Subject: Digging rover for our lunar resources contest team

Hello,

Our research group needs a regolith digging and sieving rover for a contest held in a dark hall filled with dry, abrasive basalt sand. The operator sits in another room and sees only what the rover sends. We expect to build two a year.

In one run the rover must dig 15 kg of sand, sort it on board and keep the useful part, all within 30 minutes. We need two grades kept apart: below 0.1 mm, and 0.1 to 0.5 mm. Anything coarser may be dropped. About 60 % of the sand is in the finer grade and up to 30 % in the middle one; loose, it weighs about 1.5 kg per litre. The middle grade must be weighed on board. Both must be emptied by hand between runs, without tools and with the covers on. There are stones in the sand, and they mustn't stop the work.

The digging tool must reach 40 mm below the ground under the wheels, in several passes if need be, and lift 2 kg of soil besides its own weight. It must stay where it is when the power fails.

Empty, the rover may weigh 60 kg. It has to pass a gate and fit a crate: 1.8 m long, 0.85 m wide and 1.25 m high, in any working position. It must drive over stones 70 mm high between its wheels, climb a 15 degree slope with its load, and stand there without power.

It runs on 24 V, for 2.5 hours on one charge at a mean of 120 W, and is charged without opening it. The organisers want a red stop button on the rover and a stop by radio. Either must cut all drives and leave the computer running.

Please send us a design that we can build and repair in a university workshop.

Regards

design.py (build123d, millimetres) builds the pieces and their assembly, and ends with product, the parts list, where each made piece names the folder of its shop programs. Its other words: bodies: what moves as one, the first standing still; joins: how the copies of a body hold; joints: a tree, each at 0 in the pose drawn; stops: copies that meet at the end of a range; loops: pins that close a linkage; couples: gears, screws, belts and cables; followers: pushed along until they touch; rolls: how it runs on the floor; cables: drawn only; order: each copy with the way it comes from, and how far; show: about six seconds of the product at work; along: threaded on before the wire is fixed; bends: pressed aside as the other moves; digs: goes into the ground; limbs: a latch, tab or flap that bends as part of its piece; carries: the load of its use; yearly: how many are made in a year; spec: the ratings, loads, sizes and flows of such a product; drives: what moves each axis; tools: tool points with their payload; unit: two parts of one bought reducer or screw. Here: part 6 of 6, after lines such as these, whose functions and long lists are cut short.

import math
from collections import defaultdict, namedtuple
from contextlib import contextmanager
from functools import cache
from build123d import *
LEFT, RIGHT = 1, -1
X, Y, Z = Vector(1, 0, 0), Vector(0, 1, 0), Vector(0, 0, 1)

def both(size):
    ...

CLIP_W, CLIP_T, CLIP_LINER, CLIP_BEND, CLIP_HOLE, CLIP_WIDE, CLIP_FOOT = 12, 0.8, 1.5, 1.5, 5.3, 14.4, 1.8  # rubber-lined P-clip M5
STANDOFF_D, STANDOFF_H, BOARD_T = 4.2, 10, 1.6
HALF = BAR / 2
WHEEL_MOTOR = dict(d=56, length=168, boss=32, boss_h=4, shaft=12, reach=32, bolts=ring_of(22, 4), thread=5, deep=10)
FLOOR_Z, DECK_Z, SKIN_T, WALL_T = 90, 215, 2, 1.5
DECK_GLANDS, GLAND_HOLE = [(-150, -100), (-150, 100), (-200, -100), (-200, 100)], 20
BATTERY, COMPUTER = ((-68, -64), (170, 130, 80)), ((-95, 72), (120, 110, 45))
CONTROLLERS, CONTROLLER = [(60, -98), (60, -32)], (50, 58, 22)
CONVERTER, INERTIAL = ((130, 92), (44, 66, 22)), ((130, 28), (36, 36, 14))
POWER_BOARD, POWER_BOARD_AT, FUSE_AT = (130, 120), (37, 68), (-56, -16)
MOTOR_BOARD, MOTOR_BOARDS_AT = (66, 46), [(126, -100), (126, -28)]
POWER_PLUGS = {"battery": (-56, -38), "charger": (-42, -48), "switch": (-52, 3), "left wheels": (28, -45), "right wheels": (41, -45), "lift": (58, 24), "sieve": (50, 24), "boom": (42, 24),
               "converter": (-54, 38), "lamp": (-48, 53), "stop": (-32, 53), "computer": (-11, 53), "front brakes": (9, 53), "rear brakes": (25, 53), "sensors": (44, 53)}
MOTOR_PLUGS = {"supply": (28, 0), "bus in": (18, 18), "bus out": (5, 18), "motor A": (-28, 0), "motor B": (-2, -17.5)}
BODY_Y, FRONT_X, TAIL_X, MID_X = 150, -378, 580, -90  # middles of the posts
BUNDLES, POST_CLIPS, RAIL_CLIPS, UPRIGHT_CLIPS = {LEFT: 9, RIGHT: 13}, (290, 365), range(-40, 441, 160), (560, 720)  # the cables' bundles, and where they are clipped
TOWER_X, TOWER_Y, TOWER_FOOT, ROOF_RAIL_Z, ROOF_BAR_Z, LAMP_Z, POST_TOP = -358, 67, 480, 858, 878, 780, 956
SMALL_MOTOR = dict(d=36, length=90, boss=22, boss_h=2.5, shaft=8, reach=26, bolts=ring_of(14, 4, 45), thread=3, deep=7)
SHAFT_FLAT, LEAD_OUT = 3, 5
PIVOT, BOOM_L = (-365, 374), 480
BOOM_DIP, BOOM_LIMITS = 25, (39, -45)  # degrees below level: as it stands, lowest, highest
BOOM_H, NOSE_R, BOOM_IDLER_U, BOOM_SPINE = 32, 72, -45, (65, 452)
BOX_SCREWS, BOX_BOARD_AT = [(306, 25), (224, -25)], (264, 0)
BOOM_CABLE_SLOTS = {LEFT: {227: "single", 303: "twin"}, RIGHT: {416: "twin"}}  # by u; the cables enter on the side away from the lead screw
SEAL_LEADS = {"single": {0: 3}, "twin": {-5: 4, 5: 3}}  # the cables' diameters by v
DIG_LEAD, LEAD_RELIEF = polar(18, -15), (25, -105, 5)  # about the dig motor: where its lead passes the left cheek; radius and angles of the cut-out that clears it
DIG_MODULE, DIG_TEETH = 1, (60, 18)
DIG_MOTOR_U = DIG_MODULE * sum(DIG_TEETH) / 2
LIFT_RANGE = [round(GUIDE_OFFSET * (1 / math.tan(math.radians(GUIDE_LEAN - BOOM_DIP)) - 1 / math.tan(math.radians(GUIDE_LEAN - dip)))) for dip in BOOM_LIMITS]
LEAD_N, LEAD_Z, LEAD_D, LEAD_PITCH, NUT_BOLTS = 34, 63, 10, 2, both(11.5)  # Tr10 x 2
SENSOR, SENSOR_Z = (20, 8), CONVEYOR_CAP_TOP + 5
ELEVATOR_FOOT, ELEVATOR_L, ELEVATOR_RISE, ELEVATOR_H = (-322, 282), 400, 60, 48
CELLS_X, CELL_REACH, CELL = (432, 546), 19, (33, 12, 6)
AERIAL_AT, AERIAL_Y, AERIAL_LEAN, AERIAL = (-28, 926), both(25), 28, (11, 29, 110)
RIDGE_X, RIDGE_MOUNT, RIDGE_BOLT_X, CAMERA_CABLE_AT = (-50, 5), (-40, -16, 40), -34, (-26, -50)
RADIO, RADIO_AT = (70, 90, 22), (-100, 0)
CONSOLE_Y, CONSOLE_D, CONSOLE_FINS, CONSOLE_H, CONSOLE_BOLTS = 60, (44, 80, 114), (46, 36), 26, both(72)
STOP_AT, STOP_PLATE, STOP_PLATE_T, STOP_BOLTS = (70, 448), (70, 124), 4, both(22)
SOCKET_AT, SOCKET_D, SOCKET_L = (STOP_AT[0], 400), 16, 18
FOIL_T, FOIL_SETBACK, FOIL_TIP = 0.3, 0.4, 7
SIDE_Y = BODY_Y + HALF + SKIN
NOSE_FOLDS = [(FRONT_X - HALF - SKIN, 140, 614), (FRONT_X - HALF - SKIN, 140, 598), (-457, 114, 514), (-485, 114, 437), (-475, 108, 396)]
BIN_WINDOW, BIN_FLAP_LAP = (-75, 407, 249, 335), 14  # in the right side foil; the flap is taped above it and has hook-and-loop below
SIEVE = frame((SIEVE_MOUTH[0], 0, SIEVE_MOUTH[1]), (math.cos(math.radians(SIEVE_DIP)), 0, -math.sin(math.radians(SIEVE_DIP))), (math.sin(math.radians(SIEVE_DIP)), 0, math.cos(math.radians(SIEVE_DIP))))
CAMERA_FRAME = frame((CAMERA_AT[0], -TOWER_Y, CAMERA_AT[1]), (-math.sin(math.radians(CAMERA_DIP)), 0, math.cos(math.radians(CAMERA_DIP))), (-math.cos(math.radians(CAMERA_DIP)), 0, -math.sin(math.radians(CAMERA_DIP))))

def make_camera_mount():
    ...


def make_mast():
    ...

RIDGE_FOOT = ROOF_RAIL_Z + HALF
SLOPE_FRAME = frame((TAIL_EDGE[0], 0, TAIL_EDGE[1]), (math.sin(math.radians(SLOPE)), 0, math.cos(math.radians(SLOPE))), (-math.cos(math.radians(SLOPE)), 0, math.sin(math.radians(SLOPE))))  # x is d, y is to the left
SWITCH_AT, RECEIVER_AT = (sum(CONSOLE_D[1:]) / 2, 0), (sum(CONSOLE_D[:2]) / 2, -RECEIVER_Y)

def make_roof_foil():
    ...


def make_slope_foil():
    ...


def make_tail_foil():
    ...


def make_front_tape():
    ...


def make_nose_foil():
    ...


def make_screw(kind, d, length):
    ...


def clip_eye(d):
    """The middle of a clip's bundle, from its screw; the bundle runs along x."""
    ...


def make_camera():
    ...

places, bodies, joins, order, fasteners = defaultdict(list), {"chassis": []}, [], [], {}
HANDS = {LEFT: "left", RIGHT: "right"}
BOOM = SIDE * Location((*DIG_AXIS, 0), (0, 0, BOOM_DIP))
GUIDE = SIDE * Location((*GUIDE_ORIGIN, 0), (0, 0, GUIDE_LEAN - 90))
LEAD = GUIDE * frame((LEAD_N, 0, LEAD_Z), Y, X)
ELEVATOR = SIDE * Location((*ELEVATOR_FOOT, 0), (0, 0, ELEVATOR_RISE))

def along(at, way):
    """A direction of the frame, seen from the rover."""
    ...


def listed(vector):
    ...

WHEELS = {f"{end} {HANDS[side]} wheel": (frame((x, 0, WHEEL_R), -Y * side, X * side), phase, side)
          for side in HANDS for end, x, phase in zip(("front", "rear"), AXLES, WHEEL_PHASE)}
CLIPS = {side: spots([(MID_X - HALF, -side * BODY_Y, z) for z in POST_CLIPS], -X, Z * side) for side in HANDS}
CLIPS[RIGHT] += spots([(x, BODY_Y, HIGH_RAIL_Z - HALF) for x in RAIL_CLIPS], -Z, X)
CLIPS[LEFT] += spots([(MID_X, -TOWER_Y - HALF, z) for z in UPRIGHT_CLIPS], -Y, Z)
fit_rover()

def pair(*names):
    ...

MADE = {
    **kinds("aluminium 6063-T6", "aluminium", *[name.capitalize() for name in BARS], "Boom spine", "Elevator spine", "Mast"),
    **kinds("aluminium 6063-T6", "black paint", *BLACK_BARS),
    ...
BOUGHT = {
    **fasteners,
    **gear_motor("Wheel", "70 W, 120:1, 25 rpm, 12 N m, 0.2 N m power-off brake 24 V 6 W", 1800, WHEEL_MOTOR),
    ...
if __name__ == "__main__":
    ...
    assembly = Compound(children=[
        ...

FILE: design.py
        *[at * make_nose_foil() for at in places["Nose foil"]],  # Nose foil
        *[at * make_front_tape() for at in places["Front tape"]],  # Front tape
        *[at * make_tail_foil() for at in places["Tail foil"]],  # Tail foil
        *[at * make_slope_foil() for at in places["Slope foil"]],  # Slope foil
        *[at * make_roof_foil() for at in places["Roof foil"]],  # Roof foil
        *[at * make_camera_mount() for at in places["Camera mount"]],  # Camera mount
        *[at * make_camera() for at in places["Camera"]],  # Camera
        *[at * make_mast() for at in places["Mast"]],  # Mast
        *[at * make_screw("Button", 3, 12) for at in places["Button screw M3x12"]],  # Button screw M3x12
        *[at * make_screw("Button", 3, 6) for at in places["Button screw M3x6"]],  # Button screw M3x6
        *[at * make_screw("Button", 3, 8) for at in places["Button screw M3x8"]],  # Button screw M3x8
        *[at * make_screw("Button", 4, 10) for at in places["Button screw M4x10"]],  # Button screw M4x10
        *[at * make_screw("Button", 4, 12) for at in places["Button screw M4x12"]],  # Button screw M4x12
        *[at * make_screw("Button", 4, 8) for at in places["Button screw M4x8"]],  # Button screw M4x8
        *[at * make_screw("Button", 5, 10) for at in places["Button screw M5x10"]],  # Button screw M5x10
        *[at * make_screw("Button", 5, 12) for at in places["Button screw M5x12"]],  # Button screw M5x12
        *[at * make_screw("Button", 5, 25) for at in places["Button screw M5x25"]],  # Button screw M5x25
        *[at * make_screw("Button", 5, 6) for at in places["Button screw M5x6"]],  # Button screw M5x6
        *[at * make_screw("Button", 5, 8) for at in places["Button screw M5x8"]],  # Button screw M5x8
        *[at * make_screw("Cap", 3, 12) for at in places["Cap screw M3x12"]],  # Cap screw M3x12
        *[at * make_screw("Cap", 3, 16) for at in places["Cap screw M3x16"]],  # Cap screw M3x16
        *[at * make_screw("Cap", 3, 20) for at in places["Cap screw M3x20"]],  # Cap screw M3x20
        *[at * make_screw("Cap", 3, 25) for at in places["Cap screw M3x25"]],  # Cap screw M3x25
        *[at * make_screw("Cap", 3, 45) for at in places["Cap screw M3x45"]],  # Cap screw M3x45
        *[at * make_screw("Cap", 3, 8) for at in places["Cap screw M3x8"]],  # Cap screw M3x8
        *[at * make_screw("Cap", 4, 10) for at in places["Cap screw M4x10"]],  # Cap screw M4x10
        *[at * make_screw("Cap", 4, 12) for at in places["Cap screw M4x12"]],  # Cap screw M4x12
        *[at * make_screw("Cap", 4, 16) for at in places["Cap screw M4x16"]],  # Cap screw M4x16
        *[at * make_screw("Cap", 4, 35) for at in places["Cap screw M4x35"]],  # Cap screw M4x35
        *[at * make_screw("Cap", 4, 60) for at in places["Cap screw M4x60"]],  # Cap screw M4x60
        *[at * make_screw("Cap", 5, 16) for at in places["Cap screw M5x16"]],  # Cap screw M5x16
        *[at * make_screw("Cap", 5, 20) for at in places["Cap screw M5x20"]],  # Cap screw M5x20
        *[at * make_screw("Cap", 5, 25) for at in places["Cap screw M5x25"]],  # Cap screw M5x25
        *[at * make_screw("Cap", 5, 30) for at in places["Cap screw M5x30"]],  # Cap screw M5x30
        *[at * make_screw("Cap", 5, 55) for at in places["Cap screw M5x55"]],  # Cap screw M5x55
        *[at * make_screw("Cap", 5, 70) for at in places["Cap screw M5x70"]],  # Cap screw M5x70
        *[at * make_screw("Cap", 6, 16) for at in places["Cap screw M6x16"]],  # Cap screw M6x16
        *[at * make_screw("Cap", 8, 20) for at in places["Cap screw M8x20"]],  # Cap screw M8x20
        *[at * make_screw("Set", 3, 3) for at in places["Set screw M3x3"]],  # Set screw M3x3
        *[at * make_screw("Set", 4, 16) for at in places["Set screw M4x16"]],  # Set screw M4x16
        *[at * make_screw("Set", 4, 30) for at in places["Set screw M4x30"]],  # Set screw M4x30
        *[at * make_screw("Set", 4, 6) for at in places["Set screw M4x6"]],  # Set screw M4x6
        *[at * make_screw("Set", 4, 8) for at in places["Set screw M4x8"]],  # Set screw M4x8
        *[at * make_screw("Sunk", 3, 20) for at in places["Sunk screw M3x20"]],  # Sunk screw M3x20
        *[at * make_screw("Sunk", 4, 10) for at in places["Sunk screw M4x10"]],  # Sunk screw M4x10
        *[at * make_screw("Sunk", 4, 12) for at in places["Sunk screw M4x12"]],  # Sunk screw M4x12
        *[at * make_screw("Sunk", 4, 8) for at in places["Sunk screw M4x8"]],  # Sunk screw M4x8
        *[at * make_screw("Sunk", 5, 10) for at in places["Sunk screw M5x10"]],  # Sunk screw M5x10
        *[at * make_screw("Sunk", 5, 16) for at in places["Sunk screw M5x16"]],  # Sunk screw M5x16
        *[at * make_screw("Tapping", 2.9, 19) for at in places["Tapping screw 2.9x19"]],  # Tapping screw 2.9x19
        *[at * make_screw("Tapping", 2.9, 9.5) for at in places["Tapping screw 2.9x9.5"]],  # Tapping screw 2.9x9.5
        *[at * make_screw("Tapping", 3.5, 13) for at in places["Tapping screw 3.5x13"]],  # Tapping screw 3.5x13
        *[at * make_screw("Tapping", 3.5, 19) for at in places["Tapping screw 3.5x19"]],  # Tapping screw 3.5x19
    ])


# ======== Axes and cables

def hinge(name, on, at, axis=Y, **more):
    return {"name": name, "type": "hinge", "on": on, "moves": name, "at": listed(at.position), "axis": listed(axis), **more}


def drive(joint, name, rated, peak, speed, copy=1, brake=False):
    return {"joint": joint, "by": [f"{name} motor-{copy}", f"{name} motor shaft-{copy}"], "rated": rated, "peak": peak, "speed": speed, "brake": brake}


def cable(d, *points, finish="black rubber"):
    """Through points on the chassis, or (body, point) pairs."""
    ends = [p if isinstance(p[0], str) else ("chassis", p) for p in map(tuple, points)]
    path = [Vector(p) for _, p in ends]
    ways = [((path[min(k + 1, len(path) - 1)] - p).normalized() if k < len(path) - 1 else Vector()) + ((p - path[k - 1]).normalized() if k else Vector()) for k, p in enumerate(path)]
    return {"d": d, "finish": finish, "through": [[body, [round(c, 2) for c in p], listed(way.normalized())] for (body, _), p, way in zip(ends, path, ways)]}


def point(at, *xyz):
    return tuple((at * Pos(*xyz)).position)


def on_boom(*xyz):
    return ("boom", point(BOOM, *xyz))


def socket(at, height, dx=0, dy=0, lead=8):
    """Out of a plug on top of a unit or board on the floor."""
    return [(at[0] + dx, at[1] + dy, FLOOR_Z + height + k) for k in (0, lead)]


def unit_plug(unit_at, dx):
    at, size = unit_at
    return socket(at, size[2] - 3, dx)


def power_plug(name):
    return socket(POWER_BOARD_AT, PLUG_TOP, *POWER_PLUGS[name])


def board_plug(k, name):
    x, y = MOTOR_PLUGS[name]
    return socket(MOTOR_BOARDS_AT[k], PLUG_TOP, -y, x)


def boom_plug(name, hole):
    """Out of the spine through a seal, to a plug of the boom's board."""
    x, y = BOX_BOARD_AT[0] + MOTOR_PLUGS[name][0], BOX_BOARD_AT[1] + MOTOR_PLUGS[name][1]
    return [*[on_boom(*hole, z) for z in (21, 26, 34, 40)], on_boom(hole[0] - math.copysign(2, hole[0] - x), hole[1], 45), on_boom(x, y, 46.5)]


def through_boom(name, v):
    """Into the spine's right side near the pivot, past the lift rod, and out again on the left under the driver cover."""
    far, near = ((max(BOOM_CABLE_SLOTS[side]), v * max(SEAL_LEADS["twin"])) for side in HANDS)
    return [on_boom(near[0], near[1] - 24, -56 - v), *[on_boom(*near, -z) for z in (44, 34, 26, 21)], on_boom(near[0] - 16, 11 * v, -8), on_boom(far[0] + 17, 11 * v, 8), *boom_plug(name, far)]


def gland(k, dx=0, dy=0):
    """Up through a grommet in the deck."""
    x, y = DECK_GLANDS[k]
    return [(x + dx, y + dy, DECK_Z + dz) for dz in (-8, 8)]


def clipped(side, across_bundle, off_frame):
    """Through the clips of one side, at its place in the bundle."""
    y, z = clip_eye(BUNDLES[side])
    ways = [side] * len(POST_CLIPS) + [1] * len(RAIL_CLIPS)
    return [point(seat, x * way, y + across_bundle, z + off_frame) for seat, way in zip(CLIPS[side], ways) for x in (-17, *both(CLIP_WIDE / 2), 17)]


def to_tail(*place):
    """Up the right mid post, round its inner face and along under the high rail."""
    run, turn = clipped(RIGHT, *place), 4 * len(POST_CLIPS)
    (x, y, _), z = run[turn - 1], run[turn][2]
    return [*run[:turn], (x, y - 2, z - 48), (x + 15, y - 6, z - 14), *run[turn:]]


def link(d, start, end, *over):
    """From one plug to another in an arch."""
    (a, b), rise = (Vector(start[-1]), Vector(end[-1])), max(start[-1][2], end[-1][2]) + 5 * d
    return cable(d, *start, *(over or [((a.X + b.X) / 2, (a.Y + b.Y) / 2, rise)]), *end[::-1])


def motor_lead(name, copy=1, dx=0):
    """The last points of a cable, into the side of a motor's encoder cap."""
    m = WHEEL_MOTOR if name == "Wheel" else SMALL_MOTOR
    return [point(places[f"{name} motor"][copy - 1], dx, m["d"] / 2 + out, LEAD_OUT - m["length"]) for out in (14, -0.4)]


def wheel_cables(k, wheel):
    """Motor and encoder from the side's controller, the brake from the power board."""
    at, _, side = WHEELS[wheel]
    x, way = at.position.X, math.copysign(1, at.position.X)
    over = [(38, -55 - 28 * side, 174), (-20, -16 * side - 2, 190), (x + 30, -17 * side, 188)] if x < 0 else [(130, -40 - 14 * side, 172), (x - 30, -17 * side, 186)]
    plug = [(px - 3 * side, py, pz) for px, py, pz in power_plug(f"{wheel.split()[0]} brakes")]
    brake = [(way * 110 + 30, 104 - 4 * side, 172), (x - way * 26, 12 - 17 * side, 196 if side == RIGHT else 194)]
    return [cable(5, *unit_plug((CONTROLLERS[side == RIGHT], CONTROLLER), 15 * way), *over, *motor_lead("Wheel", k, 1.5 * way * -side)),
            cable(2.5, *plug, *brake, *motor_lead("Wheel", k, 2.5 * way * side))]


PIVOT_X, PIVOT_Z = PIVOT
PLUG_TOP = STANDOFF_H - SKIN_T + BOARD_T + 6
UNDER_DECK = 188

# Supply: the battery gives 24 V (29.4 V full), 40 A at most, to the power board (2.5 mm2): 30 A slow fuse, then the main switch on the console (2.5 mm2).
#   It is charged from the socket at the tail, through a 10 A fuse on the power board (1.5 mm2) and its own protection board.
#   Drive rail, 21 A rated, behind two 30 A DC relays in series. Each coil is fed through the radio stop receiver and its own contact of the stop button.
#   A third relay, fed like the second, switches the precharge resistor and its 0.2 A resettable fuse: after a stop nothing bridges either contact.
#   Each stop contact clears a latch on the board, which keeps its relays off, and the brakes set, until a rising edge on the reset line.
#   The computer closes the first relay, sees the rail still dead, charges it, and closes the second. It reads both relays and the stop loop back
#   at the battery's voltage through 1.5 kohm: 6 mA at 12 V from a flat battery, where its inputs need 2 mA at 11 V.
#   A diode returns what the motors feed back to the battery when the relays open; a suppressor holds the rail under 40 V; the regulators bear 72 V.
#     two 15 A fuses -> two wheel controllers (1.5 mm2) -> four wheel motors (3 A, 6 A peak) and their encoders, one six-core cable each
#     a 10 A fuse -> three motor boards (0.75 mm2), each with two 0.2 ohm bridges limited to 2.9 A (1.5 W each at 2.1 A, hot) and two encoder inputs:
#       board 1 -> lift motor (A, 2.1 A) and belt motor (B, 2.1 A); board 2 -> elevator motor (A, 2.1 A) and sieve motor (B, 1 A)
#       board 3, on the boom -> dig motor (A, 1.5 A; B is spare); its supply and CAN cables come through the boom's spine
#   Logic rail, 24 V, 5 A fuse, not cut by the stop button: lamp, receiver, converter
#     the four wheel brakes (0.25 A each, one two-core cable each) hang beside the second relay's coil: a stop or a loss of power sets them
#   12 V, 5 A, from the converter: computer, and through its Ethernet cable radio and camera
#   5 V: from the power board to the inertial unit; from the computer's inputs to the boom angle sensor and the four load cells
#   CAN runs from the computer through inertial unit, motor boards 2 and 1 and wheel controllers to board 3. There is no fan.
#   The 120 ohm plug that ends the bus on board 3 is left out
cables = [
    link(7, unit_plug(BATTERY, 60), power_plug("battery"), (-10, -34, 198), (-18, 18, 176)),
    *[link(5, power_plug(f"{hand} wheels"), unit_plug((at, CONTROLLER), 0)) for hand, at in zip(HANDS.values(), CONTROLLERS)],
    *[link(4, power_plug(name), board_plug(k, "supply")) for k, name in enumerate(("lift", "sieve"))],
    link(4, power_plug("converter"), unit_plug(CONVERTER, -8), (10, 100, 150), (100, 94, 150)),
    link(4, power_plug("computer"), unit_plug(COMPUTER, 50), (0, 108, 160), (-36, 80, 162)),
    link(3, power_plug("sensors"), unit_plug(INERTIAL, 0)),
    link(4, unit_plug(CONVERTER, 8), unit_plug(COMPUTER, -45), (100, 86, 162), (-20, 66, 170), (-120, 66, 164)),
    link(3, unit_plug(COMPUTER, -30), unit_plug(INERTIAL, -6), (-100, 58, 160), (-35, 52, 160), (90, 34, 150)),
    link(3, unit_plug(INERTIAL, 6), board_plug(1, "bus in")),
    link(3, board_plug(1, "bus out"), board_plug(0, "bus in")),
    link(3, board_plug(0, "bus out"), unit_plug((CONTROLLERS[0], CONTROLLER), 7)),
    link(3, unit_plug((CONTROLLERS[0], CONTROLLER), -7), unit_plug((CONTROLLERS[1], CONTROLLER), -7)),
    *[lead for k, wheel in enumerate(WHEELS, 1) for lead in wheel_cables(k, wheel)],
    # lift, belt, elevator and sieve motors
    cable(4, *board_plug(0, "motor A"), (80, -118, UNDER_DECK - 10), (-170, -104, UNDER_DECK), *gland(2, 0, -4), (-240, -120, 320), (-310, -128, 450), (-352, -124, 528), (-386, -116, 562), *motor_lead("Lift")),
    cable(4, *board_plug(0, "motor B"), (100, -60, UNDER_DECK - 10), (-40, 60, UNDER_DECK), (-170, 100, UNDER_DECK), *gland(3, -4.6, -1), (-232, 120, 300), (-284, 129, 380),
          *[("boom", p) for p in motor_lead("Belt")]),
    cable(4, *board_plug(1, "motor A"), (80, 0, UNDER_DECK - 14), (-60, 80, UNDER_DECK - 6), (-168, 104, UNDER_DECK - 4), *gland(3, 4.6, -1), (-165, 122, 400), (-130, 128, 520),
          *motor_lead("Elevator")),
    cable(4, *board_plug(1, "motor B"), (100, 20, UNDER_DECK - 16), (-40, 96, UNDER_DECK - 10), (-122, 100, UNDER_DECK - 2), *gland(1, 4), *to_tail(3.7, 2.4), (500, 116, 490), (536, 60, 478), (552, 42, 446), (565, 28, 425), motor_lead("Sieve")[1]),
    # boom: supply and CAN with a loop under the pivot, dig motor, angle sensor
    cable(4, *power_plug("boom"), (50, 110, UNDER_DECK - 8), (-100, 118, UNDER_DECK), (-176, 112, UNDER_DECK), *gland(3, -2.6, 4.2), (-235, 85, 290), (-300, 72, 312), (-345, 66, 262), (-385, 52, 272),
          *through_boom("supply", -1)),
    cable(3, *unit_plug((CONTROLLERS[1], CONTROLLER), 7), (50, -20, 172), (-10, 40, UNDER_DECK - 4), (-100, 108, UNDER_DECK + 4), (-170, 110, UNDER_DECK + 4), *gland(3, 2.8, 4.4), (-231, 89, 293), (-300, 77, 315), (-345, 71, 265), (-385, 57, 275),
          *through_boom("bus in", 1)),
    cable(3, *boom_plug("motor A", (min(BOOM_CABLE_SLOTS[LEFT]), 0))[::-1], on_boom(206, 0, 8), on_boom(82, -2, 12), on_boom(61, -4, 24), *[on_boom(DIG_MOTOR_U + DIG_LEAD[0], DIG_LEAD[1], z) for z in (33, 39)],
          on_boom(55, -12, 46), on_boom(52.5, -21, 46.3),
          on_boom(46, -27.5, 48.5), on_boom(40, -25, 50.5), ("boom", motor_lead("Dig")[1])),

    cable(3, *unit_plug(COMPUTER, 5), (-135, 30, 178), (-192, -72, UNDER_DECK + 12), *gland(2, 0, 3), (-250, -122, 290), (PIVOT_X + 22, -134, PIVOT_Z - 8), (PIVOT_X, -118, PIVOT_Z), (PIVOT_X, -SENSOR_Z - SENSOR[1], PIVOT_Z)),
    # main switch, stop button and receiver
    cable(7, *power_plug("switch"), (-34, 86, UNDER_DECK - 22), (-120, 103, UNDER_DECK - 8), *gland(1, -2.5, 2.5), *to_tail(0, -3), (470, 112, 502), (466, 70, 528), (464, 30, 548),
          point(SLOPE_FRAME, *SWITCH_AT, -10), point(SLOPE_FRAME, *SWITCH_AT, CONSOLE_H - 20)),
    cable(4, *power_plug("stop"), (-18, 112, UNDER_DECK - 28), (-122, 96, UNDER_DECK - 6), *gland(1, -2, -4), *to_tail(-4.3, 1), (484, 124, 484), (502, 84, 456),
          (TAIL_X - HALF - 52, *STOP_AT), (TAIL_X - HALF - 40, *STOP_AT)),
    cable(3, (TAIL_X - HALF - 40, STOP_AT[0] - 6, STOP_AT[1]), (TAIL_X - HALF - 48, STOP_AT[0] - 6, STOP_AT[1]), (514, 30, 470), (518, -25, 510), point(SLOPE_FRAME, *RECEIVER_AT, -10), point(SLOPE_FRAME, *RECEIVER_AT, 2)),
    # charger
    cable(5, *power_plug("charger"), (-24, 30, UNDER_DECK - 24), (-135, 48, UNDER_DECK), (-184, 72, UNDER_DECK), *gland(3, 0, -4.6), (-160, 118, 250), *to_tail(-0.8, 3.9), (490, 128, 466), (512, 96, 416),
          *[(TAIL_X - HALF - SOCKET_L - lead, *SOCKET_AT) for lead in (14, 0)]),
    # radio, aerials, camera and lamp
    cable(5, *unit_plug(COMPUTER, 15), (-105, 24, 182), (-142, -72, UNDER_DECK), *gland(0, -3), *clipped(LEFT, -2, 0), (-112, -62, 780), (-118, -18, 812), (-120, 0, 838), (-120, 0, RIDGE_FOOT - RADIO[2] + 3)),
    *[cable(2.5, (x, 0, RIDGE_FOOT - RADIO[2] + 3), (x, 0, 840), (-52, y / 2, 828), (AERIAL_AT[0], y, 862), (AERIAL_AT[0], y, AERIAL_AT[1] - 9)) for x, y in zip((-76, -84), AERIAL_Y)],
    cable(5, point(CAMERA_FRAME, -52, 0, 0), (-312, -65, 1024), (-244, -54, 998), (-155, -50, 967), (-76, -50, 942), (-38, -50, 928), *[(*CAMERA_CABLE_AT, z) for z in (912, 890, 862)], (-32, -47, 842), (-62, -26, 812), (-100, 0, 836), (-100, 0, RIDGE_FOOT - RADIO[2] + 3)),
    cable(4, *power_plug("lamp"), (-24, 84, UNDER_DECK - 6), (-122, -96, UNDER_DECK), *gland(0, 3, -3), *clipped(LEFT, 2.5, 0), (-135, -78, 764), (-250, -40, 762), (-345, 0, LAMP_Z - 18), (-372, 0, LAMP_Z - 18)),
    # load cells, in a chain on each side
    *[cable(3, *unit_plug(COMPUTER, 33 + 5 * side), (-96, 56 - 34 * side, UNDER_DECK - 8), (-136, -84 * side, UNDER_DECK + 2), *gland(side == RIGHT, 3, 4 * side), (-115, -side * 128, 242), (-70, -side * 136, 239), *[(x, -side * 145, 238) for x in (-30, 20, 200, 380)],
            (CELLS_X[0] - CELL[1] / 2, -side * (BODY_Y - 5), 240)) for side in HANDS],
    *[cable(3, *[(x, -side * (BODY_Y - 5), 240) for x in (CELLS_X[0] + CELL[1] / 2, CELLS_X[1] - CELL[1] / 2)]) for side in HANDS],
]


product = {
    "name": "Regolith digging and sieving rover",
    "yearly": 2,
    "pieces": {**MADE, **BOUGHT},
    "bodies": bodies,
    # Every screw in metal is set in removable threadlocker. The foils' tape and hook-and-loop are listed as glue, and clinched standoffs,
    # heat-set inserts and keys as pressed; the silicone round deck, floor and cables isn't drawn
    "joins": joins,
    "joints": [
        *[hinge(wheel, "chassis", at, -Y) for wheel, (at, _, _) in WHEELS.items()],
        {"name": "lift", "type": "slide", "on": "chassis", "moves": "lift", "at": listed(GUIDE.position), "axis": listed(along(GUIDE, Y)), "range": LIFT_RANGE},
        hinge("lead screw", "chassis", LEAD, -along(LEAD, Z)),
        hinge("boom", "chassis", BOOM * Pos(BOOM_L, 0, 0), range=[BOOM_DIP - dip + margin for dip, margin in zip(BOOM_LIMITS, both(0.5))]),  # with the give of the lift's buffers
        hinge("bucket wheels", "boom", BOOM),
        hinge("pinion", "boom", BOOM * Pos(DIG_MOTOR_U, 0, 0)),
        hinge("boom belt", "boom", BOOM * Pos(BOOM_L, 0, 0)),
        hinge("boom idler", "boom", BOOM * Pos(BOOM_IDLER_U, 0, 0)),
        hinge("elevator belt", "chassis", ELEVATOR * Pos(ELEVATOR_L, 0, 0)),
        hinge("elevator idler", "chassis", ELEVATOR),
        hinge("sieve", "chassis", SIEVE, along(SIEVE, Z)),
    ],
    "loops": [{"between": ["boom", "lift"], "type": "slot", "at": listed(GUIDE.position), "axis": listed(Y), "along": listed(along(BOOM, X))}],
    "stops": [{"joint": "lift", "at": end, "between": ["Nut block-1", f"Buffer-{k + 1}"]} for k, end in enumerate(LIFT_RANGE)],
    "couples": [
        {"follows": "lead screw", "drive": "lift", "ratio": 360 / LEAD_PITCH, "between": ["Lead screw-1", "Lead nut-1"], "unit": True},
        {"follows": "pinion", "drive": "bucket wheels", "ratio": -DIG_TEETH[0] / DIG_TEETH[1], "between": ["Dig pinion-1", "Dig gear-1"]},
        {"follows": "elevator idler", "drive": "elevator belt", "between": ["Idler pulley-1", "Drive pulley-1"], "belt": "Elevator belt-1"},
        {"follows": "boom idler", "drive": "boom belt", "between": ["Idler pulley-2", "Drive pulley-2"], "belt": "Boom belt-1"},
    ],
    "drives": [
        *[drive(wheel, "Wheel", 12, 25, 150, k + 1, brake=True) for k, wheel in enumerate(WHEELS)],
        drive("lift", "Lift", 450, 620, 12.5),  # with a dusty thread, friction 0.3; the lead screw locks itself
        drive("bucket wheels", "Dig", 10, 18, 108),
        drive("boom belt", "Belt", 3, 4.1, 600),
        drive("elevator belt", "Elevator", 3, 4.1, 600),
        drive("sieve", "Sieve", 3, 4.8, 240),
    ],
    "rolls": {"along": [-1, 0, 0], "wheels": [[wheel, f"Tyre-{k + 1}"] for k, wheel in enumerate(WHEELS)]},
    "digs": [copy for copy in bodies["bucket wheels"] if copy.startswith("Bucket")],
    "limbs": [{"name": "nose flap", "of": "Nose foil-1", "box": [[-500, -170, 380], [FRONT_X, 170, NOSE_FOLDS[1][2] - 1]], "at": [NOSE_FOLDS[1][0], 0, NOSE_FOLDS[1][2]], "axis": listed(Y), "range": [0, 85],
               "with": [f"{name}-1" for name in pair("wing strip")]},
              {"name": "bin flap", "of": "Bin flap-1", "box": [[2 * BIN_WINDOW[0], DECK_Z, -1], [2 * BIN_WINDOW[1], BIN_WINDOW[3] + 5, 1]], "at": [0, SIDE_Y + FOIL_T, BIN_WINDOW[3] + 5], "axis": listed(X), "range": [0, 120]}],
    "followers": [{"joint": "nose flap", "between": ["nose flap", "Left boom cheek-1", "Left rear hood-1", "Right rear hood-1"], "toward": -1}],  # the film also crumples as the boom lifts it
    "bends": [["Bristles-1", "Fine mesh-1"]],
    "tools": [{"on": "Dig shaft-1", "at": listed(BOOM.position), "payload_kg": 2}],
    "carries": [{"on": ["Fines bin-1"], "newtons": 150}, {"on": ["Product bin-1"], "newtons": 60}],
    "cables": cables,
    "order": order,
    # The advance, not the buckets' size, sets the flow: 8 mm/s at most in a cut 84 wide and 15 deep is 10 cm3/s, a quarter of each bucket at 6 rpm.
    # The boom's belt carries that without heaping, the elevator 60 and the sieve's flights 55 cm3/s
    "show": [
        {"move": {"lift": -29, "bucket wheels": 86, "boom belt": 900}, "seconds": 2.4},
        {"move": {"roll": 14, "bucket wheels": 150, "boom belt": 1980, "elevator belt": 1000, "sieve": 420}, "seconds": 1.8, "steady": True},
        {"move": {"lift": -20, "bucket wheels": 180, "boom belt": 2460, "elevator belt": 1450, "sieve": 610}, "seconds": 0.8, "steady": True},
        {"move": {"lift": 10, "roll": 340, "bucket wheels": 270, "boom belt": 3700, "elevator belt": 2700, "sieve": 1120}, "seconds": 2.5},
    ],
    "spec": {"grams": 49000, "volts": 24, "watts": 120, "run_hours": 2.5},
}
